Subject: Self-built car that follows a line

We sell hobby and classroom kits and need a new one for beginners: a small car that the buyer solders together and that then follows a black line by itself. We expect to sell 100,000 a year. It is a cheap product, and every piece has to earn its place.

The track is 15 mm black tape on white card, indoors, dry and flat, with curves down to 150 mm radius. Along the line the car should make between 0.05 and 0.2 m/s, so that a child can watch it steer. It runs on two AA cells (IEC LR6), 3 V, at about 0.7 W, and one set should last eight hours.

Built, it may be no more than 120 mm long, 95 mm wide and 60 mm high, and weigh no more than 200 g with cells. The buyer has an iron, side cutters, pliers and a screwdriver. Please keep to 80 solder joints or fewer, with no legs closer than 2 mm. The buyer should not have to handle grease or loose springs.

We also want to sell the drive as a spare for our other kits, so its interface is fixed:
- Output shaft 5.4 mm round, with two flats 3.7 mm apart, standing 9 mm out of the face.
- A locating pip on that face, 4 mm across and 2 mm high, 11.25 mm from the shaft.
- Two cross holes for 3 mm screws, 17.5 mm apart, 20.5 mm from the shaft.

Our factory is a toy moulder with small presses and simple assembly benches. Nothing moulded can be machined afterwards, and no job on the bench may need a skilled fitter.

The designer's answer:

**What the line asks of the car**

The car only drives forward and steers. I estimate 153 g, or 1.5 N. With the centre of mass about 22 mm ahead of the axle and the front support 64 mm ahead, the support carries 1.5 × 22/64 = 0.5 N and each wheel 0.5 N. Sliding friction of 0.3 at the front gives 0.15 N, and rolling adds about 0.03 N. On a 20 mm wheel radius that is under 4 mN m, even when one wheel does all the work.

**Steering with two motors and no steering joint**

One motor with a steered axle needs a linkage and a second, reversible actuator. Two driven wheels need only a switch each. A comparator (LM393) compares two photoresistors, and its two halves are cross-wired so that one motor runs while the other rests. A microcontroller would steer more smoothly, but it adds firmware and teaches less with an iron.

The car therefore weaves, and its speed along the line is half the rim speed. The tyres run 76 mm apart. A rim speed of 0.22 m/s turns the car at 0.22/0.076 = 2.9 rad/s, which sweeps the sensors, 61 mm ahead of the axle, sideways at 0.18 m/s. Photoresistors take some tens of milliseconds to answer, so a much faster wheel would overshoot the tape.

The photoresistors stand 20.6 mm apart. Each is 5.1 mm across, so 15.5 mm lies between them and they just straddle the tape. A clear lamp stands 7 mm ahead of each, and all four faces are 6 mm above the floor.

**Fitting two drives under 95 mm**

A size 130 motor turns at 5,300 rpm, so the wheel needs about 1:50. With motor and gearbox in line with the axle, each drive takes 18.8 + 25 mm. Two of them plus 13.4 mm of wheel and screw at each end make 114 mm, which is too wide. I turn the motors lengthwise and take the drive round the corner with a crown gear. A worm would also turn the corner, but it slides, wastes current and locks when a child pushes the car.

The gearboxes lie side by side, with 20.4 mm between them for wires. The car is 84.8 mm wide over the hub screws.

**Four meshes on two pins**

The fixed pip sits 11.25 mm from the shaft. I put the second gear pin there, so the pip gives room for the pin's end. At module 0.5 that distance takes 45 teeth, which suits both 9:36 and 15:30. The train is 9:27, 9:36, 15:30 and 15:30, or 48:1.

- Speed: 5,300/48 = 110 rpm, and 110/60 × π × 0.039 = 0.22 m/s at the rim.
- Stall torque: 1.2 mN m × 48 × 0.6 = 35 mN m, against the 4 needed. A tyre carrying 0.5 N slips at about 10 mN m, so a car that meets a wall spins its wheels. Only a held wheel stalls the motor.
- Last mesh at stall: 35/7.5 = 4.7 N on a 1.8 mm face. With a form factor of 0.3 that is 4.7/(1.8 × 0.5 × 0.3) = 17 MPa, which moulded acetal and nylon can take.

Acetal and PA6 alternate along the train, so unlike plastics always meet. A bearing in the outer wall alone would be 1.8 mm long and let the wheel wobble. A 2 mm steel pin is therefore pressed into the output gear and runs in the far half, which puts the axle's bearings about 17 mm apart.

**The board is the frame**

A moulded chassis would need another tool and more screws. FR4 1.6 mm thick is already there. The front support's 0.5 N acts 38 mm ahead of the gearboxes' tape and puts 20 N mm into a section 57.6 mm wide, under 1 MPa.

The cross holes point sideways, so screws would need brackets. Foam tape, 34 × 17 × 1.5 mm, holds each gearbox under the board instead. The wheel's 0.5 N acts 18 mm outboard of the tape's middle and so pulls on its inner edge, with 0.5 × 18/(34 × 17²/6) = 0.0055 MPa. That pull lasts as long as the car stands, so the tape's creep is to be tested. The board's top then lies 33.8 mm above the floor.

The front rests on an M5 × 30 bolt with a cap nut as a skid. A castor would add a swivel and an axle to save 0.15 N of drag.

**Cells across the middle**

The holder is 57.5 mm long and about 31.5 mm wide. Laid lengthwise it would push the front rows 26 mm forward and the board to 131 mm, or scatter the circuit down both flanks. Crosswise it fits the waist and puts 46 g of cells near the axle. Each spring is squeezed from 8.5 to 3.5 mm: 5 × 1.1 N/mm = 5.5 N.

**Currents and wires**

One motor takes about 150 mA, the floor lamps 2 × 20, one indicator about 16 and one transistor's base up to 20. Together that is 0.23 A, or 0.7 W. A stalled motor brings it to about 0.7 A, within the switch's 1 A, and the motor's own 0.6 A is within the transistor's 0.7 A. The 100 ohm base resistors let those 20 mA through the comparator, but an LM393 is guaranteed to sink only 6. Their value must be worked out anew, with the transistor's gain for a starting motor. Each motor also needs a small flyback diode, which isn't in the model yet and must be added to the board.

The cell leads run back along the edge and drop through a 3.2 mm hole in the right wing. The motor leads make slack loops between the gearboxes. No wire crosses a moving joint.

**How the pieces are made**

At 100,000 cars a year, moulds pay for the gears, housings, wheels, strap and holder. The housings carry 0.6° of draft, and each gear but the motor's pinion runs on a raised ring, so that its gate mark stays clear of the thrust face. The brass contacts are headed or stamped, then riveted to the holder. Motors, pins, screws, springs and electronics are bought.

**Order of building and service**

The factory delivers greased gear motors and a riveted holder with its leads on. The buyer solders the parts on top of the board, resistors first, then sticks on the holder, fits the skid and solders the sensors from below. The drives, wheels, chip and cells follow. The cells snap out, the chip pulls out of its socket, and the strap unhooks to free a motor. Once a gearbox is peeled off the board and its strap is off, two screws open it.

**Check against the brief**

- Size: met, 105 × 84.8 × about 50 mm, highest over the cells.
- Mass: met by estimate, 153 g.
- Speed: met with fresh cells, about 0.09 m/s along the line after load and transistor drop. Near 2 V it falls to about 0.05, and on emptier cells the target is missed. Question to the kit's seller: may a set count as spent at 2 V, the least that the LM393 is specified for? Whether the car still steers there is to be tested, for the lamps are dim by then and the LM393 needs one of its two signals below 2 − 1.5 = 0.5 V. If it doesn't, lamps and comparator need a step-up supply.
- Curves: the car can pivot about a stopped wheel at 38 mm radius, so 150 mm is within reach. To be tested on tape.
- Power: met by sum, 0.7 W.
- Eight hours: to be tested. It takes 0.23 × 8 = 1.8 Ah, and the lamps fade before the cells are empty.
- Soldering: met, 72 joints, or 76 with the two diodes, closest legs 2.5 mm.
- Tools: met, the screws are cross-recessed and pliers hold the M5 nuts.
- No grease or loose springs: met.
- Spare drive: shaft and pip met, though each narrows by about 0.14 mm toward its end for draft; cross holes met. Draft narrows them toward the faces: 3.1 mm at the seam would leave 2.9 there, and a 3 mm screw would have to cut its way in. They are therefore 3.4 mm at the seam, which leaves 3.4 − 0.2 = 3.2 at the faces. That costs 0.15 mm of wall and leaves 0.75.
- No machining after moulding, no skilled fitting: met, every hole and bore is moulded, and the bench only greases, presses, rivets, solders, screws, hooks on straps and sticks on tape.
- Cost: not costed; moulds, bought parts and bench time have to be added up.

Weak spots, the first three still open:
- The shaft has only about 0.8 mm of wall beside its screw's hole. If it splits in trials, the screw must be thinner.
- A hard pull on a wheel can peel the tape. A bracket on the cross holes must back it up.
- The thinnest AA cells are held by the spring's friction alone. The holder's lips must reach further over them.
- The stretched tyres lift the axle by about 0.5 mm; the sensors, close to the skid, hardly move.

**Shorted cells**

Protection against a short is missed. There is no fuse, and a beginner's solder bridge can short the cells until they or the wires burn fingers. Before the kit is released a resettable fuse must replace the plain bridge between the cells, which the model still has. The fuse has to carry the 0.7 A of a stalled motor, and its resistance costs a little speed. Once tripped it stays hot itself, so it must be kept off the PP and out of reach of fingers. Still to be worked out are its rating, a seat that holds it clear of the holder's wall, and a guard over it; how hot the guard and the wall become with the cells shorted is to be tested.

design.py (build123d, millimetres) builds the pieces and their assembly, and ends with product, the parts list, where each made piece names the folder of its shop programs. Its other words: bodies: what moves as one, the first standing still; joins: how the copies of a body hold; joints: a tree, each at 0 in the pose drawn; holds_by: the pair that keeps a setting, or hand, or load; stops: copies that meet at the end of a range; couples: gears, screws, belts and cables; rolls: how it runs on the floor; springs: their two ends; cables: drawn only; order: each copy with the way it comes from, and how far; show: about six seconds of the product at work; along: threaded on before the wire is fixed; yearly: how many are made in a year; spec: the ratings, loads, sizes and flows of such a product; drives: what moves each axis; tolerances: datums, sizes and fits that matter, by piece. Part 1 of 2:

FILE: design.py
"""Line-tracking car kit D2-1: a circuit board on two 48:1 gear motors and a skid.

The car's left is +x, its nose points to -y, and the board's rear edge lies at y = 0.
"""
import math

from build123d import *


DRAFT = 0.6
LEAN = math.tan(math.radians(DRAFT))
BOTTOM = (Align.CENTER, Align.CENTER, Align.MIN)
SIDES = {"left": 1, "right": -1}

# Board
BOARD_L, BOARD_W, BOARD_T = 105, 72, 1.6
WING_W, WING_L, WING_CHAMFER, WING_R = 70, 16, 1.5, 1
WAIST_W, WAIST_R, NECK_R = 57.6, 3, 5
EAR_R, EAR_Y = 4.3, -88
EAR_X = BOARD_W / 2 - EAR_R
SKID_Y, SKID_HOLE = -95, 5.3
WIRE_HOLE, WIRE_HOLE_AT = 3.2, (-29.5, -13.4)
PITCH = 2.54
LEAD_D, LEAD_HOLE, PIN_HOLE = 0.6, 0.8, 1.0
LEAD_L = BOARD_T + 1  # leads are clipped 1 under the board
CELL_PADS = {"plus": (-32.3, -5.2), "minus": (-28, -5.2)}  # solder pads underneath
MOTOR_PADS = {"plus": (9.3, -66), "minus": (9.3, -60.5)}  # the left pair; the right is its mirror

# Parts on the board
RESISTOR_L, RESISTOR_D, RESISTOR_WAIST = 5.8, 2.4, 2.05
TO92_D, TO92_FLAT, TO92_H, TO92_LIFT = 4.8, 1.3, 4.6, 3.8
CAP_D, CAP_H, CAP_PITCH, SLEEVE_T, CAP_TOP_D = 8, 11.6, 3.5, 0.15, 5.6
LED_D, LED_FLANGE, LED_H = 5, 5.8, 8.6
LDR_D, LDR_FLATS, LDR_H, LDR_PITCH = 5.1, 4.3, 2, 3
SENSOR_X, SENSOR_GAP, SENSOR_LEAD_OUT = 10.3, 6, 3
SOCKET_L, SOCKET_W, SOCKET_H = 10.2, 10, 3
CHIP_L, CHIP_W, CHIP_H, CHIP_LIFT = 9.3, 6.3, 3.3, 0.4
TRIMMER_W, TRIMMER_PIN, TRIMMER_LIFT, TRIMMER_H, KNOB_D, KNOB_H, TRIMMER_TURN = 6.4, 2.5, 2.4, 4.6, 6, 2, 210
SWITCH_W, SWITCH_BASE_H, SWITCH_H, SWITCH_PINS = 8.4, 4.6, 8.2, (2.5, 2.6)
PLUNGER_W, PLUNGER_H, STEM, STEM_H, SWITCH_TRAVEL = 3.8, 2.4, (2, 3), 2.8, 2
CATCH_W, CATCH_Z = 4.6, 0.6

# Each kind's pins about its own centre, in the order of their numbers, and their hole
PINS = {
    "resistor": ([(-1.5 * PITCH, 0), (1.5 * PITCH, 0)], LEAD_HOLE),
    "transistor": ([(0, -PITCH), (0, 0), (0, PITCH)], LEAD_HOLE),
    "capacitor": ([(0, CAP_PITCH / 2), (0, -CAP_PITCH / 2)], LEAD_HOLE),
    "lamp": ([(0, -PITCH / 2), (0, PITCH / 2)], LEAD_HOLE),
    "photocell": ([(LDR_PITCH / 2, 0), (-LDR_PITCH / 2, 0)], LEAD_HOLE),
    "socket": ([(s * 1.5 * PITCH, s * (k - 1.5) * PITCH) for s in (1, -1) for k in range(4)], LEAD_HOLE),  # DIP-8
    "trimmer": ([(-TRIMMER_PIN, TRIMMER_PIN), (TRIMMER_PIN, 0), (-TRIMMER_PIN, -TRIMMER_PIN)], PIN_HOLE),
    "switch": ([(k * SWITCH_PINS[0], s * SWITCH_PINS[1]) for s in (-1, 1) for k in (-1, 0, 1)], LEAD_HOLE),
}


def pair(right, left, kind, x, y, turn=180):
    """Two parts that mirror each other across the car; turn is that of the right one."""
    return {right: (kind, -x, y, turn), left: (kind, x, y, 0)}


# Reference: kind, x, y, turn
PARTS = {
    **pair("RV1", "RV2", "trimmer", 20.8, -8.8),
    **pair("R3", "R4", "resistor", 7.5, -82),
    **pair("R5", "R6", "resistor", 20, -90.2),
    **pair("R7", "R8", "resistor", 7.5, -86.5),
    **pair("R11", "R12", "resistor", 20, -86.9),
    **pair("R13", "R14", "photocell", SENSOR_X, -92.2),
    **pair("Q1", "Q2", "transistor", 7, -74, 0),
    **pair("C1", "C2", "capacitor", 16.6, -96.9, 0),
    **pair("D1", "D2", "lamp", EAR_X, EAR_Y, 0),
    **pair("D4", "D5", "lamp", SENSOR_X, -99.2, 0),
    "R9": ("resistor", 0, -68.2, 0),
    "R10": ("resistor", 0, -63.2, 0),
    "U1": ("socket", 0, -18.6, 0),
    "SW1": ("switch", 0, -4.6, 0),
}

# Gearbox. Its own frame: origin on the axle, X toward the motor, Z outward along the axle, the seam at z = 0.
BOX_REAR, BOX_FRONT, BOX_H, BOX_W, BOX_R, BOX_EDGE, WALL = -11.2, 25.8, 22.4, 18.8, 4, 0.6, 1.2
FLOOR = BOX_W / 2 - WALL
CRADLE_END, CRADLE_WALL, CRADLE_PLAY = 37, 1, 0.1
TAB_L, TAB_W, TAB_T, TAB_HOLE = 5, 5, 2.6, 2.6
CROSS_HOLE, CROSS_AT = 3, [(20.5, s * 8.75) for s in (1, -1)]
BOX_SCREW_D, BOX_SCREW_L, BOX_SCREW_HEAD, BOX_SCREW_AT = 2, 16, 3.6, [(23.2, s * 5.7) for s in (1, -1)]
PEG_D, PEG_H, PEG_AT = 1.5, 2, [(x, s * y) for x, y in ((-8.8, 8.8), (24, 9.3)) for s in (1, -1)]
HOOK_X, HOOK_L, HOOK_W, HOOK_LIP, HOOK_UNDER, HOOK_TOP = 31.6, 3, 4, 1, 9.8, 10.9
PIP_D, PIP_H, COLLAR_D, COLLAR_H = 4, 2, 7.6, 0.6
SHAFT_D, SHAFT_FLATS, SHAFT_OUT, SHAFT_ROUND, SHAFT_PILOT = 5.4, 3.7, 9, 1.2, 1.9  # the standard TT gear motor shaft
RUN, SEAT_PLAY, PRESS, END_PLAY = 0.2, 0.02, 0.04, 0.15  # moulded fits: running, seated, pressed (2 % in acetal), and end float
SHAFT_BORE, PILOT_L = SHAFT_D + RUN, 5.2  # its plain bearing in the outer housing, and the hub screw's hole
PIN_D, PIN_L, PIN_BOSS, PIN_LEAD = 2, 18, 4.4, 0.3
PIN_OVER = 0.5  # ISO 2338 lets both pins be so much longer or shorter
PIN_END = PIN_L + PIN_OVER - FLOOR + END_PLAY  # the floor of the hole that the gear pin's outer end stands in
AXLE_PIN_L, AXLE_PIN_Z = 20, END_PLAY - FLOOR
AXLE_PIN_END = AXLE_PIN_Z + AXLE_PIN_L + PIN_OVER  # the floor of its hole; the press stops on the gear's thrust ring, so every pin stands out alike
STRAP_T, STRAP_W, STRAP_PAD, STRAP_START, STRAP_RING, STRAP_BEND, STRAP_PULL = 1, 7, 10, 28.6, 13.6, 1, 0.5

# Gears, as (teeth, profile shift, addendum, dedendum): 27/9 x 36/9 x 30/15 x 30/15 = 48
# The teeth are long, so that each mesh keeps a contact ratio over 1 with all the play of its bores and bearings taken up.
MODULE, PRESSURE, BACKLASH, ROOT_ROUND = 0.5, 20, 0.1, 0.25
MOTOR_PINION, CROWN_TEETH = (9, 0.4, 0.9, 1.25), 27
FAST_PINION, FAST_WHEEL = (9, 0.4, 0.9, 1.45), (36, -0.4, 1.27, 1.25)
SLOW_PINION, SLOW_WHEEL = (15, 0.25, 1.1, 1.5), (30, -0.25, 1.2, 1.4)
CENTRES = MODULE * (FAST_PINION[0] + FAST_WHEEL[0]) / 2
CROWN_RATIO, FAST_RATIO, SLOW_RATIO = CROWN_TEETH / MOTOR_PINION[0], FAST_WHEEL[0] / FAST_PINION[0], SLOW_WHEEL[0] / SLOW_PINION[0]
# Levels along the axle: thrust ring's end, wheel's two faces, pinion's end
CROWN_Z = (-5.8, -4.25, -3.05, 1.3)  # as it runs: its teeth push it back onto its boss
FIRST_Z = (-1.8, -1.3, 0.6, 5.3)
SECOND_Z = (CROWN_Z[3] + END_PLAY, 3.5, 5.1, 7.8)
OUTPUT_Z = (FIRST_Z[3] + END_PLAY, 5.95, 7.75, FLOOR - END_PLAY)
CROWN_RADII, CROWN_TIP, CROWN_D, HUB_D, PINION_L, PINION_CAP = (6.6, 7.6), -1.95, 15.6, 6.8, 4, 0.8
PINION_PRESS, PINION_BAND = 0.06, 0.035  # the motor pinion's bore lies so far under the spindle's knurl, and is held plus or minus the band
THRUST_D, THRUST_H, GATE_R = 4.4, 0.5, 2.8  # each gear runs on a raised ring, and its gate lies beside the ring and below it

# Motor, size 130. Its own frame: the front face at z = 0, the shaft along +Z, the tags on +Y.
MOTOR_D, MOTOR_FLATS, MOTOR_L, CAN_L, CAN_T = 20, 15, 25, 20.5, 0.5
NOSE_D, NOSE_L, TAIL_D, TAIL_L, SPINDLE_D, SPINDLE_OUT = 6, 1.6, 10, 2, 2, 9.5
MAGNET_BORE, MAGNET_Z, CORE_D, CORE_Z, POLE_W = 13.6, (-15, -2.5), 13, (-13, -4.5), 2
COMMUTATOR_D, COMMUTATOR_Z, BRUSH_T, BRUSH_W, BRUSH_Z = 4, (-23.4, -17), 0.2, 2, -22.2
TAG_X, TAG_Y = 5.4, 10.4
KNURL_FLUTES, KNURL_W = 12, 0.2  # the straight knurl under the pinion

# Wheel. Its own frame: Z outward, the rim's inner face at z = 0.
TYRE_D, TYRE_CORD, TYRE_GRIP = 39, 3, 0.6  # the tyre as moulded; its groove is larger by the grip all round, and stretches it 3 %
RIM_D, RIM_BORE, RIM_W, WEB_Z = 35.6, 29.4, 4, (0.5, 1.7)
WHEEL_HUB_D, WHEEL_HUB_Z, WHEEL_SOCKET_Z, WHEEL_SEAT_Z = 7.6, (-0.8, 6.3), 2, 4.6
LUG_D, LUG_HOLE, LUG_RADII, LUG_TOP, RIB_T, RIB_TOP = 3.6, 1.3, (4.8, 9.7), 5.8, 1.1, 3.4
HUB_SCREW_D, HUB_SCREW_L, HUB_SCREW_HEAD, HUB_SCREW_H = 2.2, 7, 4.2, 1.8
WHEEL_ANGLE = 15

# Cell holder for two IEC LR6 (AA) cells. Its own frame: the middle of its underside, X along the cells.
CELL_D, CELL_L, CELL_TIP_D, CELL_TIP_L, BAY_D = 14.3, 50.3, 5.1, 1.2, 14.6
CELL_BASE_D, JACKET_BORE, JACKET_STEP = 9, 10, 0.2
HOLDER_L, HOLDER_H, HOLDER_R, HOLDER_WALL, HOLDER_END, HOLDER_FLOOR, HOLDER_Y = 57.5, 13.3, 4.5, 1.1, 1.2, 0.9, -42.8
HOLDER_W = 2 * (BAY_D + HOLDER_WALL)
BAY_X = HOLDER_L / 2 - HOLDER_END
CELL_Z = HOLDER_FLOOR + CELL_D / 2
LIP_X, LIP_TOP, LIP_WINDOW, NOTCH_H, SLOT_H = (10, 24.2), HOLDER_H, 2.6, 4, 6.2
RIDGE_W, RIDGE_H, FLOOR_HOLE, END_HOLE, END_HOLE_Z = 3, 3.6, 2.4, 1.6, 5.2
HOLDER_HOLES = [(0, HOLDER_Y + bay * BAY_D / 2) for bay in (1, -1)]  # in the board, under those in the holder's floor
RIVET_D, RIVET_BORE, RIVET_HEAD, RIVET_HEAD_T, RIVET_EDGE, RIVET_FACE, RIVET_RIM, RIVET_RIM_T = 3, 1.8, 6.2, 0.7, 0.3, 4.4, 4.6, 0.4
STRIP_T, STRIP_W, EYE_HOLE, EYE_R, EYE_SHOULDER_R = 0.3, 6, 3.1, 2.4, 1.2
TAIL_W, TAIL_ROOT, TAIL_BEND, TAIL_LIFT, TAIL_FLAT, TAIL_END_R, TAIL_NECK_R = 2.6, 3.5, 0.5, 45, 2.8, 1, 0.4  # the lugs' tails
SOLDER_HOLE, SOLDER_AT, LUG_TURN = 1, 1.5, 30  # along the tail; the tails point down, and so far toward the middle
SPRING_WIRE, SPRING_BASE, SPRING_TIP, SPRING_COILS, SPRING_FREE = 0.6, 8.4, 5.6, 3.5, 8.5  # diameters on the wire's centre
RIVET_GRIP = SPRING_WIRE + HOLDER_END + STRIP_T  # under a plus contact, a pad takes the place of the spring's eye
PAD_W, RAMP_T, RAMP_Z, PAD_WINDOW = 6.6, 1, CELL_Z + RIVET_HEAD / 2 + 0.1, 2.4  # the ramp leads a cell's pip onto the contact
SPRING_L = 2 * BAY_X - SPRING_WIRE - RIVET_HEAD_T - CELL_L  # fitted, it presses the cell with 5.5 N

# Skid, M5
SKID_D, SKID_L, SKID_HEAD, SKID_HEAD_H, NUT_FLATS, NUT_H, CAP_NUT_H, CAP_NUT_HEX, CAP_NUT_DOME = 5, 30, 7.2, 2.6, 8, 4.7, 10, 4, 7.6
CAP_NUT_HOLE = 7.5  # DIN 1587; its thread runs out about 6 deep

# The stack, from the floor up
MOTOR_TAPE, HOLDER_TAPE, TAPE_R = (34, 17, 1.5), (56, 30, 0.5), 1
AXLE_Y, AXLE_Z = -31, TYRE_D / 2
BOX_X = 29 - BOX_W / 2
WHEEL_Z = BOX_W / 2 + SHAFT_OUT - WHEEL_SOCKET_Z
UNDER = AXLE_Z + BOX_H / 2 + MOTOR_TAPE[2]
TOP = UNDER + BOARD_T
WIRE_D = 1.2


def rods(spots, d, z0, z1, draft=0, mode=Mode.ADD):
    """Round pins or holes at the spots, d across at z0 and narrowing by the draft toward z1."""
    h = abs(z1 - z0)
    with Locations(*[Location((x, y, z0), (0 if z1 > z0 else 180, 0, 0)) for x, y in spots]):
        if draft:
            Cone(d / 2, d / 2 - h * math.tan(math.radians(draft)), h, align=BOTTOM, mode=mode)
        else:
            Cylinder(d / 2, h, align=BOTTOM, mode=mode)


def block(x0, x1, y0, y1, z0, z1, mode=Mode.ADD):
    with Locations(((x0 + x1) / 2, (y0 + y1) / 2, (z0 + z1) / 2)):
        Box(abs(x1 - x0), abs(y1 - y0), abs(z1 - z0), mode=mode)


def turned(*points, mode=Mode.ADD):
    """A body of revolution about Z from its (radius, z) outline."""
    with BuildSketch(Plane.XZ) as section:
        Polygon(*points, align=None)
    revolve(section.sketch, Axis.Z, mode=mode)


def flatted(d, flats, plane=Plane.XY):
    """A circle with two flats."""
    with BuildSketch(plane) as section:
        Circle(d / 2)
        Rectangle(2 * d, flats, mode=Mode.INTERSECT)
    return section.sketch


def level(z):
    return Plane.XY.offset(z)


def polar(r, angle):
    return r * math.cos(angle), r * math.sin(angle)


ORIGIN = [(0, 0)]


# ---------------------------------------------------------------- board


def pin_places(ref):
    """Where a part's pins pass the board."""
    kind, x, y, turn = PARTS[ref]
    way = -1 if turn else 1
    return [(x + way * a, y + way * b) for a, b in PINS[kind][0]]


def board_outline():
    ear = Vector(EAR_X, EAR_Y)
    rise = BOARD_L + EAR_Y
    nose_r = (EAR_X**2 + rise**2 - EAR_R**2) / (2 * (rise - EAR_R))  # the nose arc runs into both ears
    nose_end = ear + (ear - Vector(0, nose_r - BOARD_L)).normalized() * EAR_R
    neck_x = WAIST_W / 2 + NECK_R
    neck = Vector(neck_x, EAR_Y + math.sqrt((EAR_R + NECK_R) ** 2 - (neck_x - EAR_X) ** 2))
    neck_end = ear + (neck - ear).normalized() * EAR_R
    wing, waist = WING_W / 2, WAIST_W / 2
    with BuildSketch() as outline:
        with BuildLine():
            Polyline((0, 0), (wing - WING_CHAMFER, 0), (wing, -WING_CHAMFER), (wing, WING_R - WING_L))
            RadiusArc((wing, WING_R - WING_L), (wing - WING_R, -WING_L), WING_R)
            Line((wing - WING_R, -WING_L), (waist + WAIST_R, -WING_L))
            RadiusArc((waist + WAIST_R, -WING_L), (waist, -WING_L - WAIST_R), -WAIST_R)
            Line((waist, -WING_L - WAIST_R), (waist, neck.Y))
            RadiusArc((waist, neck.Y), neck_end, -NECK_R)
            RadiusArc(neck_end, nose_end, EAR_R)
            RadiusArc(nose_end, (0, -BOARD_L), nose_r)
            mirror(about=Plane.YZ)
        make_face()
    return outline.sketch


def make_board():
    with BuildPart() as board:
        extrude(board_outline(), BOARD_T, dir=(0, 0, 1))
        rods([(0, SKID_Y)], SKID_HOLE, 0, BOARD_T, mode=Mode.SUBTRACT)
        rods([WIRE_HOLE_AT], WIRE_HOLE, 0, BOARD_T, mode=Mode.SUBTRACT)
        rods(HOLDER_HOLES, FLOOR_HOLE, 0, BOARD_T, mode=Mode.SUBTRACT)
        for size in (LEAD_HOLE, PIN_HOLE):
            spots = [p for ref, part in PARTS.items() if PINS[part[0]][1] == size for p in pin_places(ref)]
            rods(spots, size, 0, BOARD_T, mode=Mode.SUBTRACT)
    return board.part


# ---------------------------------------------------------------- parts on the board


def make_resistor():
    r, end, reach = RESISTOR_D / 2, RESISTOR_L / 2, 1.5 * PITCH
    with BuildPart() as resistor:
        with BuildSketch(level(r)) as section:
            Polygon((-end, 0), (end, 0), (end, r), (end - 1.5, r), (end - 2, RESISTOR_WAIST / 2), (2 - end, RESISTOR_WAIST / 2), (1.5 - end, r), (-end, r), align=None)
            fillet(section.vertices().filter_by(lambda v: v.Y > 0.5), 0.7)
        revolve(axis=Axis((0, 0, r), (1, 0, 0)))
        with BuildLine():
            FilletPolyline((-reach, 0, -LEAD_L), (-reach, 0, r), (reach, 0, r), (reach, 0, -LEAD_L), radius=0.7)
        with BuildSketch(Plane((-reach, 0, -LEAD_L))):
            Circle(LEAD_D / 2)
        sweep()
    return resistor.part


def make_transistor():
    """TO-92, its flat toward +X, its outer legs splayed."""
    with BuildPart() as transistor:
        with BuildSketch(level(TO92_LIFT)):
            Circle(TO92_D / 2)
            with Locations((TO92_FLAT + TO92_D / 2, 0)):
                Rectangle(TO92_D, TO92_D, mode=Mode.SUBTRACT)
        extrude(amount=TO92_H)
        chamfer(transistor.faces().sort_by(Axis.Z)[-1].edges(), 0.25)
        with BuildSketch(Plane.YZ):
            for _, y in PINS["transistor"][0]:
                path = [(y, -LEAD_L), (y, 0.4), (y / 2, TO92_LIFT - 0.6), (y / 2, TO92_LIFT + 0.5)]
                Polygon(*[(a + 0.25, b) for a, b in path], *[(a - 0.25, b) for a, b in path[::-1]], align=None)
        extrude(amount=0.22, both=True)
    return transistor.part


def capacitor_section(inset):
    """Half the can's section, with the crimped neck near its foot."""
    r = CAP_D / 2 - inset
    with BuildSketch(Plane.XZ) as section:
        with Locations((0, inset)):
            Rectangle(r, CAP_H - 2 * inset, align=Align.MIN)
        fillet(section.vertices().group_by(Axis.X)[-1], 0.7 - inset)
        with Locations((CAP_D / 2 + 0.5, 2)):
            Circle(0.9 + inset, mode=Mode.SUBTRACT)
    return section.sketch


def make_capacitor():
    with BuildPart() as can:
        revolve(capacitor_section(SLEEVE_T), Axis.Z)
        with Locations((0, 0, CAP_H - SLEEVE_T)):
            for turn in (0, 90):  # the vent's scores
                Box(CAP_TOP_D - 0.4, 0.15, 0.2, rotation=(0, 0, turn), mode=Mode.SUBTRACT)
        rods(PINS["capacitor"][0], LEAD_D, -LEAD_L, 1)
    return can.part


def make_capacitor_sleeve():
    with BuildPart() as sleeve:
        revolve(capacitor_section(0), Axis.Z)
        revolve(capacitor_section(SLEEVE_T), Axis.Z, mode=Mode.SUBTRACT)
        rods(ORIGIN, CAP_TOP_D, 0, CAP_H, mode=Mode.SUBTRACT)
    return sleeve.part


def make_lamp(lead):
    """A 5 mm LED, its flange on z = 0 and its leads reaching down."""
    with BuildPart() as lamp:
        rods(ORIGIN, LED_D, 0, LED_H)
        fillet(lamp.edges().sort_by(Axis.Z)[-1], LED_D / 2 - 0.1)
        rods(ORIGIN, LED_FLANGE, 0, 1)
        block(-LED_D, LED_D, -LED_D / 2 - 0.1, -LED_D, 0, 1, Mode.SUBTRACT)  # the cathode's flat
        rods(PINS["lamp"][0], LEAD_D, 0, -lead)
    return lamp.part


def make_red_lamp():
    return make_lamp(LEAD_L)


def make_floor_lamp():
    return make_lamp(TOP + SENSOR_LEAD_OUT - SENSOR_GAP - LED_H)


def make_photoresistor():
    """Its face looks down, at z = 0."""
    with BuildPart() as cell:
        extrude(flatted(LDR_D, LDR_FLATS), LDR_H)
        fillet(cell.faces().sort_by(Axis.Z)[0].edges(), 0.3)
        rods(PINS["photocell"][0], LEAD_D, LDR_H, TOP + SENSOR_LEAD_OUT - SENSOR_GAP)
    return cell.part


def make_socket():
    with BuildPart() as socket:
        Box(SOCKET_W, SOCKET_L, SOCKET_H, align=BOTTOM)
        block(-2, 2, -SOCKET_L, SOCKET_L, SOCKET_H - 0.8, SOCKET_H, Mode.SUBTRACT)
        block(-2, 2, -3.2, 3.2, 0, SOCKET_H, Mode.SUBTRACT)
        rods([(0, -SOCKET_L / 2)], 2, 0, SOCKET_H, mode=Mode.SUBTRACT)  # marks the end of pin 1
        with Locations(*[(x, y, SOCKET_H) for x, y in PINS["socket"][0]]):
            Box(1.3, 1.7, 1, mode=Mode.SUBTRACT)
            Box(0.23, 0.5, 2 * SOCKET_H - 0.8, mode=Mode.SUBTRACT)
        rods(PINS["socket"][0], LEAD_D, 0, -LEAD_L)
    return socket.part


def make_comparator():
    """The DIP-8 body, as it stands in the socket."""
    mid = SOCKET_H + CHIP_LIFT + CHIP_H / 2
    with BuildPart() as chip:
        with BuildSketch(level(mid)) as plan:
            Rectangle(CHIP_W, CHIP_L)
        for way in (1, -1):
            extrude(plan.sketch, way * CHIP_H / 2, taper=7)
        rods([(0, -CHIP_L / 2)], 1.8, mid + 0.9, mid + CHIP_H, mode=Mode.SUBTRACT)
        with Locations(*[(math.copysign(CHIP_W / 2 - 0.25, x), y, mid) for x, y in PINS["socket"][0]]):
            Box(0.5, 1.4, 0.25, mode=Mode.SUBTRACT)
    return chip.part


def make_comparator_leg():
    """One leg of the lead frame, about its place in the socket; the body lies toward -X."""
    mid, t = SOCKET_H + CHIP_LIFT + CHIP_H / 2, 0.25
    with BuildPart() as leg:
        block(CHIP_W / 2 - 0.5 - 1.5 * PITCH, t / 2, -0.7, 0.7, mid - t / 2, mid + t / 2)
        block(-t / 2, t / 2, -0.7, 0.7, SOCKET_H - 0.5, mid)
        fillet(leg.edges().filter_by(Axis.Y).group_by(Axis.Z)[-1].sort_by(Axis.X)[-1], t - 0.02)
        block(-t / 2, t / 2, -0.25, 0.25, 0.6, SOCKET_H)
    return leg.part


def make_trimmer_base():
    """RM065: the wiper's leg toward +X."""
    with BuildPart() as base:
        with BuildSketch(level(TRIMMER_LIFT)) as plan:
            with Locations((-0.3, 0)):
                Rectangle(TRIMMER_W + 1, TRIMMER_W + 0.3)
            chamfer(plan.vertices().group_by(Axis.X)[-1], 1.4)
            fillet(plan.vertices(), 0.4)
        extrude(amount=TRIMMER_H - TRIMMER_LIFT)
        rods(ORIGIN, 2.1, TRIMMER_LIFT, TRIMMER_H, mode=Mode.SUBTRACT)
        with Locations(*PINS["trimmer"][0]):
            Box(0.35, 1.5, TRIMMER_LIFT, align=BOTTOM)
            Box(0.35, 0.8, LEAD_L, rotation=(180, 0, 0), align=BOTTOM)
    return base.part


def make_trimmer_rotor():
    top = TRIMMER_H + KNOB_H
    with BuildPart() as rotor:
        rods(ORIGIN, KNOB_D, TRIMMER_H, top)
        fillet(rotor.edges().sort_by(Axis.Z)[-1], 0.3)
        block(-KNOB_D, -2.4, -KNOB_D, KNOB_D, TRIMMER_H, top, Mode.SUBTRACT)
        block(-0.4, 0.4, -2.1, 2.1, top - 1.4, top, Mode.SUBTRACT)  # the screwdriver's slot
        block(-1.5, 1.5, -0.4, 0.4, top - 0.7, top, Mode.SUBTRACT)
        rods(ORIGIN, 2, TRIMMER_LIFT, TRIMMER_H)
        rods(ORIGIN, 3, TRIMMER_LIFT, TRIMMER_LIFT - 0.5)
    return rotor.part


def make_switch_base():
    with BuildPart() as base:
        Box(SWITCH_W, SWITCH_W, SWITCH_BASE_H, align=BOTTOM)
        fillet(base.edges().filter_by(Axis.Z), 0.3)
        block(-2.6, 2.6, -2.6, 2.6, SWITCH_H - 3 - SWITCH_TRAVEL, SWITCH_H, Mode.SUBTRACT)  # the slider's well
        for s in (1, -1):
            block(s * (SWITCH_W / 2 - 0.5), s * SWITCH_W, -CATCH_W / 2, CATCH_W / 2, CATCH_Z, SWITCH_H, Mode.SUBTRACT)
        rods(PINS["switch"][0], LEAD_D, 0, -LEAD_L)
    return base.part


def make_switch_cover():
    with BuildPart() as cover:
        with BuildSketch(level(SWITCH_BASE_H)):
            RectangleRounded(SWITCH_W, SWITCH_W, 0.3)
        extrude(amount=SWITCH_H - SWITCH_BASE_H)
        fillet(cover.faces().sort_by(Axis.Z)[-1].edges(), 0.25)
        block(-2.6, 2.6, -2.6, 2.6, 0, SWITCH_H - 1, Mode.SUBTRACT)
        Box(PLUNGER_W + RUN, PLUNGER_W + RUN, SWITCH_H, align=BOTTOM, mode=Mode.SUBTRACT)
        for s in (1, -1):  # the catches that hold it on the base
            block(s * (SWITCH_W / 2 - 0.5), s * SWITCH_W / 2, -CATCH_W / 2, CATCH_W / 2, CATCH_Z, SWITCH_BASE_H)
            block(s * (SWITCH_W / 2 - 0.3), s * SWITCH_W, -0.5, 0.5, SWITCH_H - 2, SWITCH_H - 1, Mode.SUBTRACT)
    return cover.part


def make_switch_plunger():
    with BuildPart() as plunger:
        with Locations((0, 0, SWITCH_H - 1)):
            Box(PLUNGER_W, PLUNGER_W, 1 + PLUNGER_H, align=BOTTOM)
            Box(*STEM, 1 + PLUNGER_H + STEM_H, align=BOTTOM)
        chamfer(plunger.faces().sort_by(Axis.Z)[-1].edges(), 0.3)
        block(-2.5, 2.5, -2.5, 2.5, SWITCH_H - 3, SWITCH_H - 1)  # the slider
    return plunger.part


# ---------------------------------------------------------------- gearbox

CRADLE_FLAT = MOTOR_FLATS / 2 + CRADLE_PLAY + CRADLE_WALL


def cradle_body(grow, x0, x1):
    """Half the motor's section, grown, from x0 to x1, with draft on both ends."""
    with BuildPart() as body:
        extrude(flatted(MOTOR_D + 2 * grow, MOTOR_FLATS + 2 * grow, Plane.YZ.offset(x0)), x1 - x0)
        with BuildSketch():
            with Locations(((x0 + x1) / 2, 0)):
                Rectangle(x1 - x0, 2 * MOTOR_D)
        extrude(amount=MOTOR_D, taper=DRAFT, mode=Mode.INTERSECT)
    return body.part


def gear_room():
    """The hollow of a housing half, round the bosses in its corners."""
    with BuildPart() as room:
        with BuildSketch() as plan:
            with Locations(((BOX_REAR + BOX_FRONT) / 2, 0)):
                Rectangle(BOX_FRONT - BOX_REAR - 2 * WALL, BOX_H - 2 * WALL)
            for spots, radius in ((CROSS_AT, 2.5), (BOX_SCREW_AT, 2.1), (PEG_AT[:2], 1.85), (PEG_AT[2:], 2.4)):
                with Locations(*spots):
                    Circle(radius, mode=Mode.SUBTRACT)
            fillet(plan.vertices(), 0.6)
        extrude(amount=FLOOR, taper=DRAFT)
    return room.part


def motor_room():
    """The cradle's hollow, and the seat of the motor's nose."""
    with BuildPart() as room:
        add(cradle_body(CRADLE_PLAY, BOX_FRONT - 0.05, CRADLE_END + 2))
        with Locations((BOX_FRONT - WALL / 2, 0, 0)):
            Cylinder(NOSE_D / 2 + 0.05, 3 * WALL, rotation=(0, 90, 0))
        split(bisect_by=Plane.XY)
        block(HOOK_X - HOOK_LIP - 0.2, HOOK_X, -HOOK_W / 2, HOOK_W / 2, 0, HOOK_UNDER)  # the window under the hook's lip
    return room.part


def housing_half():
    """What both halves share; the seam lies at z = 0."""
    with BuildPart() as half:
        with BuildSketch() as plan:
            with Locations(((BOX_REAR + BOX_FRONT) / 2, 0)):
                Rectangle(BOX_FRONT - BOX_REAR, BOX_H)
            fillet(plan.vertices().group_by(Axis.X)[0], BOX_R)
        extrude(amount=BOX_W / 2, taper=DRAFT)
        fillet(half.faces().sort_by(Axis.Z)[-1].edges().filter_by(lambda e: e.center().X < BOX_FRONT - 1), BOX_EDGE)
        add(cradle_body(CRADLE_PLAY + CRADLE_WALL, BOX_FRONT - WALL / 2, CRADLE_END))
        block(BOX_REAR - TAB_L, BOX_REAR + WALL / 2, -TAB_W / 2, TAB_W / 2, 0, TAB_T / 2)
        with BuildSketch(Plane.XZ):  # the strap's hook, ramped toward the motor
            Polygon((HOOK_X, CRADLE_FLAT - 0.5), (HOOK_X + HOOK_L, CRADLE_FLAT - 0.5), (HOOK_X + HOOK_L, CRADLE_FLAT + 0.6), (HOOK_X + 1, HOOK_TOP),
                    (HOOK_X - HOOK_LIP + 0.3, HOOK_TOP), (HOOK_X - HOOK_LIP, HOOK_TOP - 0.3), (HOOK_X - HOOK_LIP, HOOK_UNDER), (HOOK_X, HOOK_UNDER), align=None)
        extrude(amount=HOOK_W / 2, both=True)
        add([gear_room(), motor_room()], mode=Mode.SUBTRACT)
        rods([(BOX_REAR - TAB_L / 2, 0)], TAB_HOLE, 0, TAB_T, mode=Mode.SUBTRACT)
        rods(CROSS_AT, CROSS_HOLE + 0.4, 0, BOX_W / 2, DRAFT, Mode.SUBTRACT)  # draft leaves 3.2 at the faces
    return half.part


def make_outer_housing():
    face, sink = BOX_W / 2, (BOX_SCREW_HEAD - BOX_SCREW_D - RUN) / 2
    with BuildPart() as half:
        add(housing_half())
        rods(ORIGIN, COLLAR_D, face, face + COLLAR_H, 15)
        rods(ORIGIN, SHAFT_BORE, FLOOR, face + COLLAR_H, mode=Mode.SUBTRACT)
        rods(ORIGIN, SHAFT_BORE + 0.6, FLOOR, FLOOR + 0.3, 45, Mode.SUBTRACT)
        rods([(CENTRES, 0)], PIP_D, face, face + PIP_H, 2)
        fillet(half.edges().sort_by(Axis.Z)[-1], 0.4)
        rods([(CENTRES, 0)], PIN_BOSS, FLOOR, SECOND_Z[3] + END_PLAY, 10)  # thrust face
        rods([(CENTRES, 0)], PIN_D + 0.05, 0, PIN_END, mode=Mode.SUBTRACT)
        rods([(CENTRES, 0)], PIN_D + 0.6, SECOND_Z[3] + END_PLAY, FLOOR + 0.1, 45, Mode.SUBTRACT)
        rods(PEG_AT, PEG_D, 0, 0.3 - PEG_H)
        rods(PEG_AT, PEG_D, 0.3 - PEG_H, -PEG_H, 35)
        rods(BOX_SCREW_AT, BOX_SCREW_D + RUN + 0.1, 0, face, DRAFT, Mode.SUBTRACT)
        rods(BOX_SCREW_AT, BOX_SCREW_HEAD, face, face - sink, 45, Mode.SUBTRACT)
    return half.part


def make_inner_housing():
    """It lies turned over about X, so its levels are the gears' with their sign changed."""
    with BuildPart() as half:
        add(housing_half())
        for x, top, play in ((0, END_PLAY - FIRST_Z[0], RUN), (CENTRES, -CROWN_Z[0], SEAT_PLAY)):  # the axle's bearing and the gear pin's seat
            mouth = PIN_D + play + 2 * LEAN * (FLOOR - top)
            rods([(x, 0)], PIN_BOSS, FLOOR, top, 1)
            rods([(x, 0)], mouth, top, FLOOR, DRAFT, Mode.SUBTRACT)
            rods([(x, 0)], mouth + 2 * PIN_LEAD, top, top + PIN_LEAD + 0.1, 45, Mode.SUBTRACT)
        rods(PEG_AT, PEG_D + 0.12, 0, PEG_H + 2.5, DRAFT, Mode.SUBTRACT)
        rods(BOX_SCREW_AT, 0.85 * BOX_SCREW_D, 0, BOX_W / 2, DRAFT, Mode.SUBTRACT)
        rods(BOX_SCREW_AT, BOX_SCREW_D + RUN, 0, 0.4, 45, Mode.SUBTRACT)
    return half.part


def half_tooth(gear, r):
    """Half the angle that an involute tooth fills at radius r."""
    teeth, shift = gear[:2]
    pressure = math.radians(PRESSURE)
    roll = math.acos(min(MODULE * teeth / 2 * math.cos(pressure) / r, 1))
    at_pitch = (math.pi / 2 + 2 * shift * math.tan(pressure) - BACKLASH / 2 / MODULE) / teeth
    return at_pitch + math.tan(pressure) - pressure - math.tan(roll) + roll


def toothed(gear, z):
    """A spur gear's outline at the level z, one tooth on +X, its roots rounded."""
    teeth, shift, addendum, dedendum = gear
    pitch = MODULE * teeth / 2
    root, tip = pitch + MODULE * (shift - dedendum), pitch + MODULE * (shift + addendum)
    round_end = root + MODULE * ROOT_ROUND
    foot = max(round_end, pitch * math.cos(math.radians(PRESSURE)))
    radii = (foot, (foot + tip) / 2, tip)
    edges, step = [], 2 * math.pi / teeth
    for k in range(teeth):
        up = [polar(r, k * step - half_tooth(gear, r)) for r in radii]
        down = [polar(r, k * step + half_tooth(gear, r)) for r in radii[::-1]]
        near, far = k * step + half_tooth(gear, foot), (k + 1) * step - half_tooth(gear, foot)
        edges += [Edge.make_three_point_arc(*up), Edge.make_line(up[-1], down[0]), Edge.make_three_point_arc(*down)]
        edges.append(Edge.make_three_point_arc(polar(round_end, near), polar(root, (near + far) / 2), polar(round_end, far)))
        if foot > round_end:
            edges += [Edge.make_line(polar(foot, a), polar(round_end, a)) for a in (near, far)]
    return Face(Wire(edges)).translate((0, 0, z))


def crown_section(r):
    """A crown tooth's section at radius r: the rack that suits the motor pinion where it rolls on that circle."""
    rolling = r / CROWN_RATIO
    slope = math.tan(math.acos(MODULE * MOTOR_PINION[0] / 2 * math.cos(math.radians(PRESSURE)) / rolling))
    half = math.pi * r / CROWN_TEETH - rolling * half_tooth(MOTOR_PINION, rolling) - BACKLASH / 2
    (a, low), (b, high) = [(half - (z + rolling) * slope, z) for z in (CROWN_Z[2], CROWN_TIP)]
    return Wire.make_polygon([(r, -a, low), (r, a, low), (r, b, high), (r, -b, high)])


def gear_bore(fit, z0, z1):
    """The bore for a 2 mm pin or spindle, larger than it by the fit, with a lead-in at z0."""
    rods(ORIGIN, PIN_D + fit, z0, z1, mode=Mode.SUBTRACT)
    rods(ORIGIN, PIN_D + fit + 2 * PIN_LEAD, z0, z0 + PIN_LEAD + 0.1, 45, Mode.SUBTRACT)


def gear_hub(end, back):
    """The thrust ring, and the hub between it and the wheel's back where the gear is that long."""
    ledge = end + THRUST_H
    rods(ORIGIN, THRUST_D, ledge, end, 10)
    if back - ledge > 0.1:
        rods(ORIGIN, HUB_D, back, ledge, 1)


def make_motor_pinion():
    """Closed at its end, which stops on the spindle's tip and takes a central gate."""
    with BuildPart() as pinion:
        extrude(toothed(MOTOR_PINION, 0), PINION_L + PINION_CAP, dir=(0, 0, 1))
        gear_bore(-PINION_PRESS, 0, PINION_L)
    return pinion.part


def make_crown_gear():
    hub, back, face, end = CROWN_Z
    tooth = Solid.make_loft([crown_section(r) for r in CROWN_RADII], ruled=True)
    with BuildPart() as gear:
        rods(ORIGIN, CROWN_D, back, face)
        gear_hub(hub, back)
        with PolarLocations(0, CROWN_TEETH):
            add(tooth)
        extrude(toothed(FAST_PINION, face), end - face, dir=(0, 0, 1))
        gear_bore(RUN, hub, end)
    return gear.part


def compound_gear(wheel, levels):
    hub, back, face, end = levels
    with BuildPart() as gear:
        extrude(toothed(wheel, back), face - back, dir=(0, 0, 1))
        extrude(toothed(SLOW_PINION, face), end - face, dir=(0, 0, 1))
        gear_hub(hub, back)
        gear_bore(RUN, hub, end)
    return gear.part


def make_first_gear():
    return compound_gear(FAST_WHEEL, FIRST_Z)


def make_second_gear():
    return compound_gear(SLOW_WHEEL, SECOND_Z)


def make_output_gear():
    hub, back, face, shoulder = OUTPUT_Z
    round_end, tip = BOX_W / 2 + SHAFT_ROUND, BOX_W / 2 + SHAFT_OUT
    with BuildPart() as gear:
        extrude(flatted(SHAFT_D, SHAFT_FLATS, level(round_end)), tip - round_end, taper=0.5)
        chamfer(gear.faces().sort_by(Axis.Z)[-1].edges(), 0.3)
        extrude(toothed(SLOW_WHEEL, back), face - back, dir=(0, 0, 1))
        rods(ORIGIN, SHAFT_D, back, round_end)
        gear_hub(hub, back)
        rods(ORIGIN, COLLAR_D, face, shoulder, 10)
        gear_bore(-PRESS, hub, AXLE_PIN_END)
        rods(ORIGIN, SHAFT_PILOT, tip, tip - PILOT_L, DRAFT, Mode.SUBTRACT)
    return gear.part


def dowel(length):
    with BuildPart() as pin:
        rods(ORIGIN, PIN_D, 0, length)
        chamfer(pin.edges().filter_by(GeomType.CIRCLE), 0.2)
    return pin.part


def make_gear_pin():
    return dowel(PIN_L)


def make_axle_pin():
    return dowel(AXLE_PIN_L)


def strap_profile(grow, start=STRAP_START):
    """The strap's U seen from above: its inside, or grown by its thickness."""
    back = BOX_FRONT + MOTOR_L + grow
    near, far = (CRADLE_FLAT + grow + (CRADLE_END - x) * LEAN for x in (start, back))
    with BuildSketch(Plane.XZ) as profile:
        Polygon((start, -near), (back, -far), (back, far), (start, near), align=None)
        fillet(profile.vertices().group_by(Axis.X)[-1], STRAP_BEND + grow)
    return profile.sketch


STRAP_WINDOW = (HOOK_X + STRAP_PULL, HOOK_X + STRAP_PULL + HOOK_L + 1, -HOOK_W / 2 - 0.3, HOOK_W / 2 + 0.3)  # short of the hook, so that the strap is stretched


def make_motor_strap():
    back = BOX_FRONT + MOTOR_L
    with BuildPart() as strap:
        extrude(strap_profile(STRAP_T), STRAP_PAD, both=True)
        extrude(strap_profile(0), STRAP_PAD, both=True, mode=Mode.SUBTRACT)
        with BuildSketch():
            side = [(STRAP_START, STRAP_PAD / 2), (CRADLE_END + 2, STRAP_PAD / 2 - 0.2), (CRADLE_END + 4, STRAP_W / 2 + 0.2), (back + 2, STRAP_W / 2)]
            Polygon(*[(x, -y) for x, y in side], *side[::-1], align=None)
        extrude(amount=BOX_W, both=True, mode=Mode.INTERSECT)
        with Locations(Plane.YZ.offset(back)):
            Cylinder(STRAP_RING / 2, STRAP_T, align=BOTTOM)
            Cylinder(TAIL_D / 2 + 0.1, STRAP_T, align=BOTTOM, mode=Mode.SUBTRACT)
        block(*STRAP_WINDOW, -BOX_W, BOX_W, Mode.SUBTRACT)
    return strap.part


def tape_pad(length, width, thickness):
    with BuildPart() as tape:
        with BuildSketch():
            RectangleRounded(length, width, TAPE_R)
        extrude(amount=thickness)
    return tape.part


def make_motor_tape():
    return tape_pad(*MOTOR_TAPE)


def make_holder_tape():
    return tape_pad(*HOLDER_TAPE)


# ---------------------------------------------------------------- motor, bought as one unit


def make_motor_can():
    with BuildPart() as can:
        extrude(flatted(MOTOR_D, MOTOR_FLATS), -CAN_L)
        fillet(can.faces().sort_by(Axis.Z)[-1].edges(), 0.8)
        extrude(flatted(MOTOR_D - 2 * CAN_T, MOTOR_FLATS - 2 * CAN_T, level(-CAN_T)), -CAN_L, mode=Mode.SUBTRACT)
        rods(ORIGIN, NOSE_D, 0, NOSE_L)
        chamfer(can.edges().sort_by(Axis.Z)[-1], 0.3)
        rods(ORIGIN, SPINDLE_D + 0.05, -CAN_T, NOSE_L, mode=Mode.SUBTRACT)  # the front bush
        block(-MOTOR_D, MOTOR_D, -1.5, 1.5, -CAN_L, 2 - CAN_L, Mode.SUBTRACT)  # notches that clock the end cap
    return can.part


def make_motor_magnet():
    with BuildPart() as magnet:
        with BuildSketch(level(MAGNET_Z[0])):
            Circle(MOTOR_D / 2 - CAN_T)
            Circle(MAGNET_BORE / 2, mode=Mode.SUBTRACT)
            with Locations((MOTOR_D / 2, 0)):
                Rectangle(MOTOR_D - 8, MOTOR_FLATS - 2, mode=Mode.INTERSECT)
        extrude(amount=MAGNET_Z[1] - MAGNET_Z[0])
    return magnet.part


def make_motor_end_cap():
    inside = (MOTOR_D - 2 * CAN_T, MOTOR_FLATS - 2 * CAN_T)
    with BuildPart() as cap:
        extrude(flatted(MOTOR_D, MOTOR_FLATS, level(-CAN_L)), CAN_L - MOTOR_L)
        fillet(cap.faces().sort_by(Axis.Z)[0].edges(), 0.8)
        extrude(flatted(*inside, level(-CAN_L)), 2)
        extrude(flatted(MOTOR_D, 3, level(-CAN_L)), 2)
        extrude(flatted(inside[0] - 2, inside[1] - 2, level(COMMUTATOR_Z[0] - 0.2)), MOTOR_L, mode=Mode.SUBTRACT)
        rods(ORIGIN, TAIL_D, -MOTOR_L, -MOTOR_L - TAIL_L, 3)
        rods(ORIGIN, SPINDLE_D + 0.05, 0, -MOTOR_L - TAIL_L, mode=Mode.SUBTRACT)  # the rear bush
        for x in (TAG_X, -TAG_X):
            block(x - BRUSH_T / 2, x + BRUSH_T / 2, 0, TAG_Y, BRUSH_Z - BRUSH_W / 2, BRUSH_Z + BRUSH_W / 2, Mode.SUBTRACT)
    return cap.part


def make_motor_brush():
    """A leaf that lies on the commutator and ends outside as a solder tag."""
    x = COMMUTATOR_D / 2 + BRUSH_T / 2
    path = [(x, -2), (x, 1.5), (TAG_X, 4.5), (TAG_X, TAG_Y)]
    with BuildPart() as brush:
        with BuildSketch():
            Polygon(*[(a + BRUSH_T / 2, b) for a, b in path], *[(a - BRUSH_T / 2, b) for a, b in path[::-1]], align=None)
        extrude(amount=BRUSH_W / 2, both=True)
        with Locations((TAG_X, TAG_Y - 1, 0)):
            Cylinder(0.5, 1, rotation=(0, 90, 0), mode=Mode.SUBTRACT)
    return brush.part


def make_motor_rotor():
    """The spindle and its three-pole core."""
    with BuildPart() as rotor:
        rods(ORIGIN, SPINDLE_D, -MOTOR_L - TAIL_L - 0.5, SPINDLE_OUT)
        chamfer(rotor.edges().filter_by(GeomType.CIRCLE), 0.2)
        with BuildSketch(level(SPINDLE_OUT)):
            with PolarLocations(SPINDLE_D / 2, KNURL_FLUTES):
                Rectangle(KNURL_W, KNURL_W, rotation=45)
        extrude(amount=-PINION_L, mode=Mode.SUBTRACT)
        with BuildSketch(level(CORE_Z[0])):
            Circle(CORE_D / 2)
            Circle(CORE_D / 2 - 0.9, mode=Mode.SUBTRACT)
            with PolarLocations(CORE_D / 2, 3, 60):
                Rectangle(3, 1.6, mode=Mode.SUBTRACT)
            with PolarLocations(CORE_D / 4 - 0.2, 3):
                Rectangle(CORE_D / 2 - 0.4, POLE_W)
            Circle(2)
        extrude(amount=CORE_Z[1] - CORE_Z[0])
        rods(ORIGIN, 3.4, CORE_Z[1], -CAN_T - END_PLAY)  # thrust sleeve
    return rotor.part


def make_motor_winding():
    """Three coils, their tails and the commutator."""
    mid, length = sum(CORE_Z) / 2, CORE_Z[1] - CORE_Z[0]
    with BuildPart() as coil:
        with BuildSketch(Plane.YZ.offset(2.1)):
            with Locations((0, mid)):
                RectangleRounded(POLE_W + 3.2, length + 3.2, 1.6)
                Rectangle(POLE_W, length, mode=Mode.SUBTRACT)
        extrude(amount=2.7)
        block(1.5, 2.8, -0.3, 0.3, COMMUTATOR_Z[1] - 0.6, CORE_Z[0] - 1)
    with BuildPart() as winding:
        rods(ORIGIN, COMMUTATOR_D, *COMMUTATOR_Z)
        rods(ORIGIN, SPINDLE_D, *COMMUTATOR_Z, mode=Mode.SUBTRACT)
        with PolarLocations(COMMUTATOR_D / 2, 3, 60):
            Box(0.6, 0.25, 2 * MOTOR_L, mode=Mode.SUBTRACT)
        with PolarLocations(0, 3):
            add(coil.part)
    return winding.part

# ---------------------------------------------------------------- wheel


def make_wheel():
    low, high = WHEEL_HUB_Z
    with BuildPart() as wheel:
        turned((0, WEB_Z[0]), (RIM_BORE / 2 - 2.4, WEB_Z[0]), (RIM_BORE / 2 - 2, 0), (RIM_D / 2, 0), (RIM_D / 2, RIM_W),
               (RIM_BORE / 2 + 0.1, RIM_W), (RIM_BORE / 2, WEB_Z[1]), (0, WEB_Z[1]))
        with Locations((0, 0, RIM_W / 2)):
            Torus((TYRE_D - TYRE_CORD) / 2 + TYRE_GRIP, TYRE_CORD / 2, mode=Mode.SUBTRACT)
        with BuildSketch(level(WEB_Z[1])):
            for turn in (0, 90):
                Rectangle(RIM_BORE + 1, RIB_T, rotation=turn)
        extrude(amount=RIB_TOP - WEB_Z[1], taper=1)
        with BuildSketch(level(WEB_Z[1])):  # the hub, a star that blends into the four inner lugs
            arm, half = LUG_RADII[0], LUG_D / 2
            with BuildLine():
                for c, s in ((1, 0), (0, 1), (-1, 0), (0, -1)):
                    a, tip, b, next_a = [(c * x - s * y, s * x + c * y) for x, y in ((arm, -half), (arm + half, 0), (arm, half), (half, arm))]
                    ThreePointArc(a, tip, b)
                    RadiusArc(b, next_a, arm - half)
            make_face()
        extrude(amount=high - WEB_Z[1], taper=1)
        inner, outer = ([polar(r, k * math.pi / 2) for k in range(4)] for r in LUG_RADII)
        rods(outer, LUG_D, WEB_Z[1], LUG_TOP, 1)
        rods(inner + outer, LUG_HOLE, high, WEB_Z[1], DRAFT, Mode.SUBTRACT)
        rods(ORIGIN, WHEEL_HUB_D, WEB_Z[0], low, 2)
        extrude(flatted(SHAFT_D, SHAFT_FLATS, level(low)), WHEEL_SOCKET_Z - low, taper=0.5, mode=Mode.SUBTRACT)  # takes the TT shaft
        chamfer(wheel.faces().sort_by(Axis.Z)[0].inner_wires()[0].edges(), 0.3)
        rods(ORIGIN, HUB_SCREW_D + RUN, low, high, mode=Mode.SUBTRACT)
        rods(ORIGIN, HUB_SCREW_HEAD + 0.3, high, WHEEL_SEAT_Z, 2, Mode.SUBTRACT)
    return wheel.part


def make_tyre():
    with BuildPart() as tyre:
        Torus((TYRE_D - TYRE_CORD) / 2, TYRE_CORD / 2)
    return tyre.part


# ---------------------------------------------------------------- cell holder


def holder_room():
    """The two bays between the upright walls, round the pad and ramp of each plus contact."""
    pad = BAY_X - SPRING_WIRE
    with BuildPart() as ramp:
        with BuildSketch(Plane.XZ.offset(-BAY_D / 2)):
            Polygon((HOLDER_L / 2, 0), (HOLDER_L / 2, HOLDER_H), (BAY_X + (HOLDER_H - CELL_Z) * LEAN, HOLDER_H), (BAY_X - RAMP_T, RAMP_Z),
                    (BAY_X - RAMP_T - RAMP_Z * LEAN, 0), align=None)
        extrude(amount=PAD_W, both=True)
        with BuildSketch():
            with Locations((pad, BAY_D / 2)):
                Rectangle(PAD_W, PAD_W)
        extrude(amount=HOLDER_H, taper=DRAFT, mode=Mode.INTERSECT)
    with BuildPart() as room:
        with BuildSketch(level(CELL_Z)) as plan:
            Rectangle(2 * BAY_X, 2 * BAY_D)
        extrude(plan.sketch, HOLDER_H, taper=-DRAFT)
        extrude(plan.sketch, HOLDER_FLOOR - CELL_Z, taper=DRAFT)
        with PolarLocations(0, 2):
            add(ramp.part, mode=Mode.SUBTRACT)
    return room.part


def ramp_blade():
    """The room under each ramp, in front of its pad and down through its window in the floor."""
    with BuildPart() as blade:
        with BuildSketch():
            with PolarLocations(0, 2):
                with Locations((BAY_X - SPRING_WIRE + CELL_Z * LEAN - PAD_WINDOW / 2, BAY_D / 2)):
                    Rectangle(PAD_WINDOW, PAD_W + 0.4)
        extrude(amount=RAMP_Z, taper=DRAFT)
    return blade.part


def lip_blade():
    """The room under each lip, down through its window in the floor."""
    inner = BAY_D - LIP_WINDOW
    with BuildPart() as blade:
        with BuildSketch(Plane.YZ.offset(LIP_X[0])):
            with Locations((BAY_D / 2, CELL_Z)):
                Circle(BAY_D / 2)
            Polygon((0, 0), (BAY_D + CELL_Z * LEAN, 0), (BAY_D, CELL_Z), (0, CELL_Z), align=None)
            Polygon((inner - LIP_TOP * LEAN, 0), (HOLDER_W, 0), (HOLDER_W, LIP_TOP), (inner, LIP_TOP), align=None, mode=Mode.INTERSECT)
        extrude(amount=LIP_X[1] - LIP_X[0])
        with BuildSketch():
            with Locations((sum(LIP_X) / 2, 0)):
                Rectangle(LIP_X[1] - LIP_X[0], 2 * HOLDER_W)
        extrude(amount=HOLDER_H, taper=DRAFT, mode=Mode.INTERSECT)
        mirror(about=Plane.XZ)
        mirror(about=Plane.YZ)
    return blade.part


def make_cell_holder():
    side, foot = HOLDER_W / 2, HOLDER_W / 2 + CELL_Z * LEAN
    with BuildPart() as holder:
        with BuildSketch(Plane.YZ) as end:
            Polygon((-foot, 0), (foot, 0), (foot - HOLDER_H * LEAN, HOLDER_H), (HOLDER_H * LEAN - foot, HOLDER_H), align=None)
            fillet(end.vertices().group_by(Axis.Y)[-1], HOLDER_R)
        extrude(amount=HOLDER_L / 2, both=True)
        add(holder_room(), mode=Mode.SUBTRACT)
        # The side walls: a finger notch in the middle, a slot at each end, and between them lips that curl over the cells
        with BuildSketch(Plane.XZ, mode=Mode.PRIVATE) as cut:
            edge = [(LIP_X[0] - 1.6, NOTCH_H), (LIP_X[0], CELL_Z), (LIP_X[1], CELL_Z), (LIP_X[1] + 0.4, SLOT_H), (BAY_X - 0.2, SLOT_H), (BAY_X - 0.1, HOLDER_H + 1)]
            Polygon(*[(-x, z) for x, z in edge[::-1]], *edge, align=None)
            fillet(cut.vertices().group_by(Axis.Y)[0], 1.2)
        for way in (1, -1):
            extrude(cut.sketch.translate((0, way * (BAY_D - LIP_WINDOW - 0.5), 0)), HOLDER_W, dir=(0, way, 0), mode=Mode.SUBTRACT)
        with BuildPart(mode=Mode.ADD):
            with BuildSketch(Plane.YZ.offset(LIP_X[0])):
                with Locations((BAY_D / 2, CELL_Z)):
                    Circle(side - BAY_D / 2)
                    Circle(BAY_D / 2, mode=Mode.SUBTRACT)
                    Rectangle(HOLDER_W, LIP_TOP - CELL_Z, align=Align.MIN, mode=Mode.INTERSECT)
            extrude(amount=LIP_X[1] - LIP_X[0])
            with BuildSketch(Plane.XZ) as lip:
                Polygon((LIP_X[0], CELL_Z), (LIP_X[1], CELL_Z), (LIP_X[1] - 0.4, LIP_TOP), (LIP_X[0] + 0.8, LIP_TOP), align=None)
                fillet(lip.vertices().group_by(Axis.Y)[-1], 1)
            extrude(amount=HOLDER_W, both=True, mode=Mode.INTERSECT)
            mirror(about=Plane.XZ)
            mirror(about=Plane.YZ)
        add(lip_blade(), mode=Mode.SUBTRACT)
        add(ramp_blade(), mode=Mode.SUBTRACT)
        with BuildSketch(Plane.YZ):  # the ridge between the bays
            Polygon((-RIDGE_W / 2, HOLDER_FLOOR - 0.5), (RIDGE_W / 2, HOLDER_FLOOR - 0.5), (0.4, RIDGE_H), (-0.4, RIDGE_H), align=None)
        extrude(amount=BAY_X + 0.5, both=True)
        rods([(0, BAY_D / 2), (0, -BAY_D / 2)], FLOOR_HOLE, 0, HOLDER_FLOOR, mode=Mode.SUBTRACT)
        with Locations((0, BAY_D / 2, CELL_Z), (0, -BAY_D / 2, CELL_Z)):
            Cylinder(EYE_HOLE / 2, HOLDER_L, rotation=(0, 90, 0), mode=Mode.SUBTRACT)
        with Locations((0, 0, END_HOLE_Z)):
            Cylinder(END_HOLE / 2, HOLDER_L, rotation=(0, 90, 0), mode=Mode.SUBTRACT)
    return holder.part


def make_contact_rivet():
    """As set, its bevelled head on z = 0. At a plus end the head is the contact; at a minus end the head is outside, and the tail is rolled over the spring's eye."""
    with BuildPart() as rivet:
        turned((0, 0), (RIVET_HEAD / 2, 0), (RIVET_HEAD / 2, RIVET_EDGE), (RIVET_FACE / 2, RIVET_HEAD_T), (0, RIVET_HEAD_T))
        rods(ORIGIN, RIVET_RIM, -RIVET_GRIP, -RIVET_GRIP - RIVET_RIM_T)
        fillet(rivet.edges().sort_by(Axis.Z)[0], 0.3)
        rods(ORIGIN, RIVET_D, 0, -RIVET_GRIP)
        rods(ORIGIN, RIVET_BORE, RIVET_HEAD_T, -2 * RIVET_GRIP, mode=Mode.SUBTRACT)
    return rivet.part


def make_cell_spring():
    """A stock battery spring, as fitted: a flat eye for the rivet, half a turn out to the base coil, the cone, and a flat end that the setting punch passes through."""
    eye, base, tip = (EYE_HOLE + SPRING_WIRE) / 2, SPRING_BASE / 2, SPRING_TIP / 2
    low, high = SPRING_WIRE / 2, SPRING_L - SPRING_WIRE / 2
    stations = [(-1.25, eye, low), (-0.5, eye, low), (0, base, low), (SPRING_COILS, tip, high), (SPRING_COILS + 0.25, tip, high)]  # turns, radius, height
    points = []
    for start, end in zip(stations, stations[1:]):
        count = round(12 * (end[0] - start[0]))
        points += [[a + (b - a) * k / count for a, b in zip(start, end)] for k in range(count)]
    with BuildPart() as spring:
        path = Edge.make_spline([Vector(*polar(r, 2 * math.pi * turns), z) for turns, r, z in (*points, stations[-1])])
        with BuildSketch(Plane(path @ 0, z_dir=path % 0)):
            Circle(SPRING_WIRE / 2)
        sweep(path=Wire([path.trim(k / 10, (k + 1) / 10) for k in range(10)]))
    return spring.part


def lug_tail():
    """The underside of a lug's tail, from the end of its bend."""
    return Pos(TAIL_ROOT, 0, STRIP_T + TAIL_BEND) * Rot(0, -TAIL_LIFT, 0) * Pos(0, 0, -STRIP_T - TAIL_BEND)


def make_solder_lug():
    """Its eye lies on the wall, and its tail is bent clear of it for the lead to hook through."""
    with BuildPart() as lug:
        with BuildSketch() as eye:
            Rectangle(STRIP_W, STRIP_W)
            fillet(eye.vertices().group_by(Axis.X)[0], EYE_R)
            fillet(eye.vertices().group_by(Axis.X)[-1], EYE_SHOULDER_R)
            Rectangle(TAIL_ROOT, TAIL_W, align=(Align.MIN, Align.CENTER))
            fillet(eye.vertices().filter_by(lambda v: 0 < v.X < TAIL_ROOT and abs(abs(v.Y) - TAIL_W / 2) < 0.01), TAIL_NECK_R)
            Circle(EYE_HOLE / 2, mode=Mode.SUBTRACT)
        extrude(amount=STRIP_T)
        revolve(lug.faces().sort_by(Axis.X)[-1], Axis((TAIL_ROOT, 0, STRIP_T + TAIL_BEND), (0, -1, 0)), TAIL_LIFT)
        with BuildSketch(Plane(lug_tail())) as tail:
            Rectangle(TAIL_FLAT, TAIL_W, align=(Align.MIN, Align.CENTER))
            fillet(tail.vertices().group_by(Axis.X)[-1], TAIL_END_R)
            with Locations((SOLDER_AT, 0)):
                Circle(SOLDER_HOLE / 2, mode=Mode.SUBTRACT)
        extrude(amount=STRIP_T)
    return lug.part


def make_cell_bridge():
    with BuildPart() as bridge:
        with BuildSketch():
            SlotCenterToCenter(BAY_D, STRIP_W)
            with GridLocations(BAY_D, 0, 2, 1):
                Circle(EYE_HOLE / 2, mode=Mode.SUBTRACT)
        extrude(amount=STRIP_T)
    return bridge.part


def make_cell():
    shoulder = CELL_L - CELL_TIP_L
    with BuildPart() as cell:
        rods(ORIGIN, CELL_D, JACKET_STEP, shoulder)
        fillet(cell.edges().filter_by(GeomType.CIRCLE), 0.5)
        rods(ORIGIN, JACKET_BORE, shoulder, shoulder - JACKET_STEP, mode=Mode.SUBTRACT)  # where the jacket ends
        rods(ORIGIN, CELL_BASE_D, 0, JACKET_STEP)
        rods(ORIGIN, CELL_TIP_D, 0, CELL_L)
        fillet(cell.edges().sort_by(Axis.Z)[-1], 0.3)
    return cell.part


# ---------------------------------------------------------------- fasteners


def cross_recess(top, across, depth):
    with BuildSketch(Plane.XZ) as blade:
        Polygon((-across / 2, top), (-across / 6, top - depth), (across / 6, top - depth), (across / 2, top), align=None)
    for turn in (0, 90):
        extrude(blade.sketch.rotate(Axis.Z, turn), across / 9, both=True, mode=Mode.SUBTRACT)
    rods(ORIGIN, 0.62 * across, top, top - depth, 20, Mode.SUBTRACT)


def make_housing_screw():
    r = BOX_SCREW_D / 2
    with BuildPart() as screw:
        turned((0, 0), (BOX_SCREW_HEAD / 2, 0), (r, r - BOX_SCREW_HEAD / 2), (r, 1.6 - BOX_SCREW_L), (0.2, -BOX_SCREW_L), (0, -BOX_SCREW_L))
        cross_recess(0, 2, 0.9)
    return screw.part
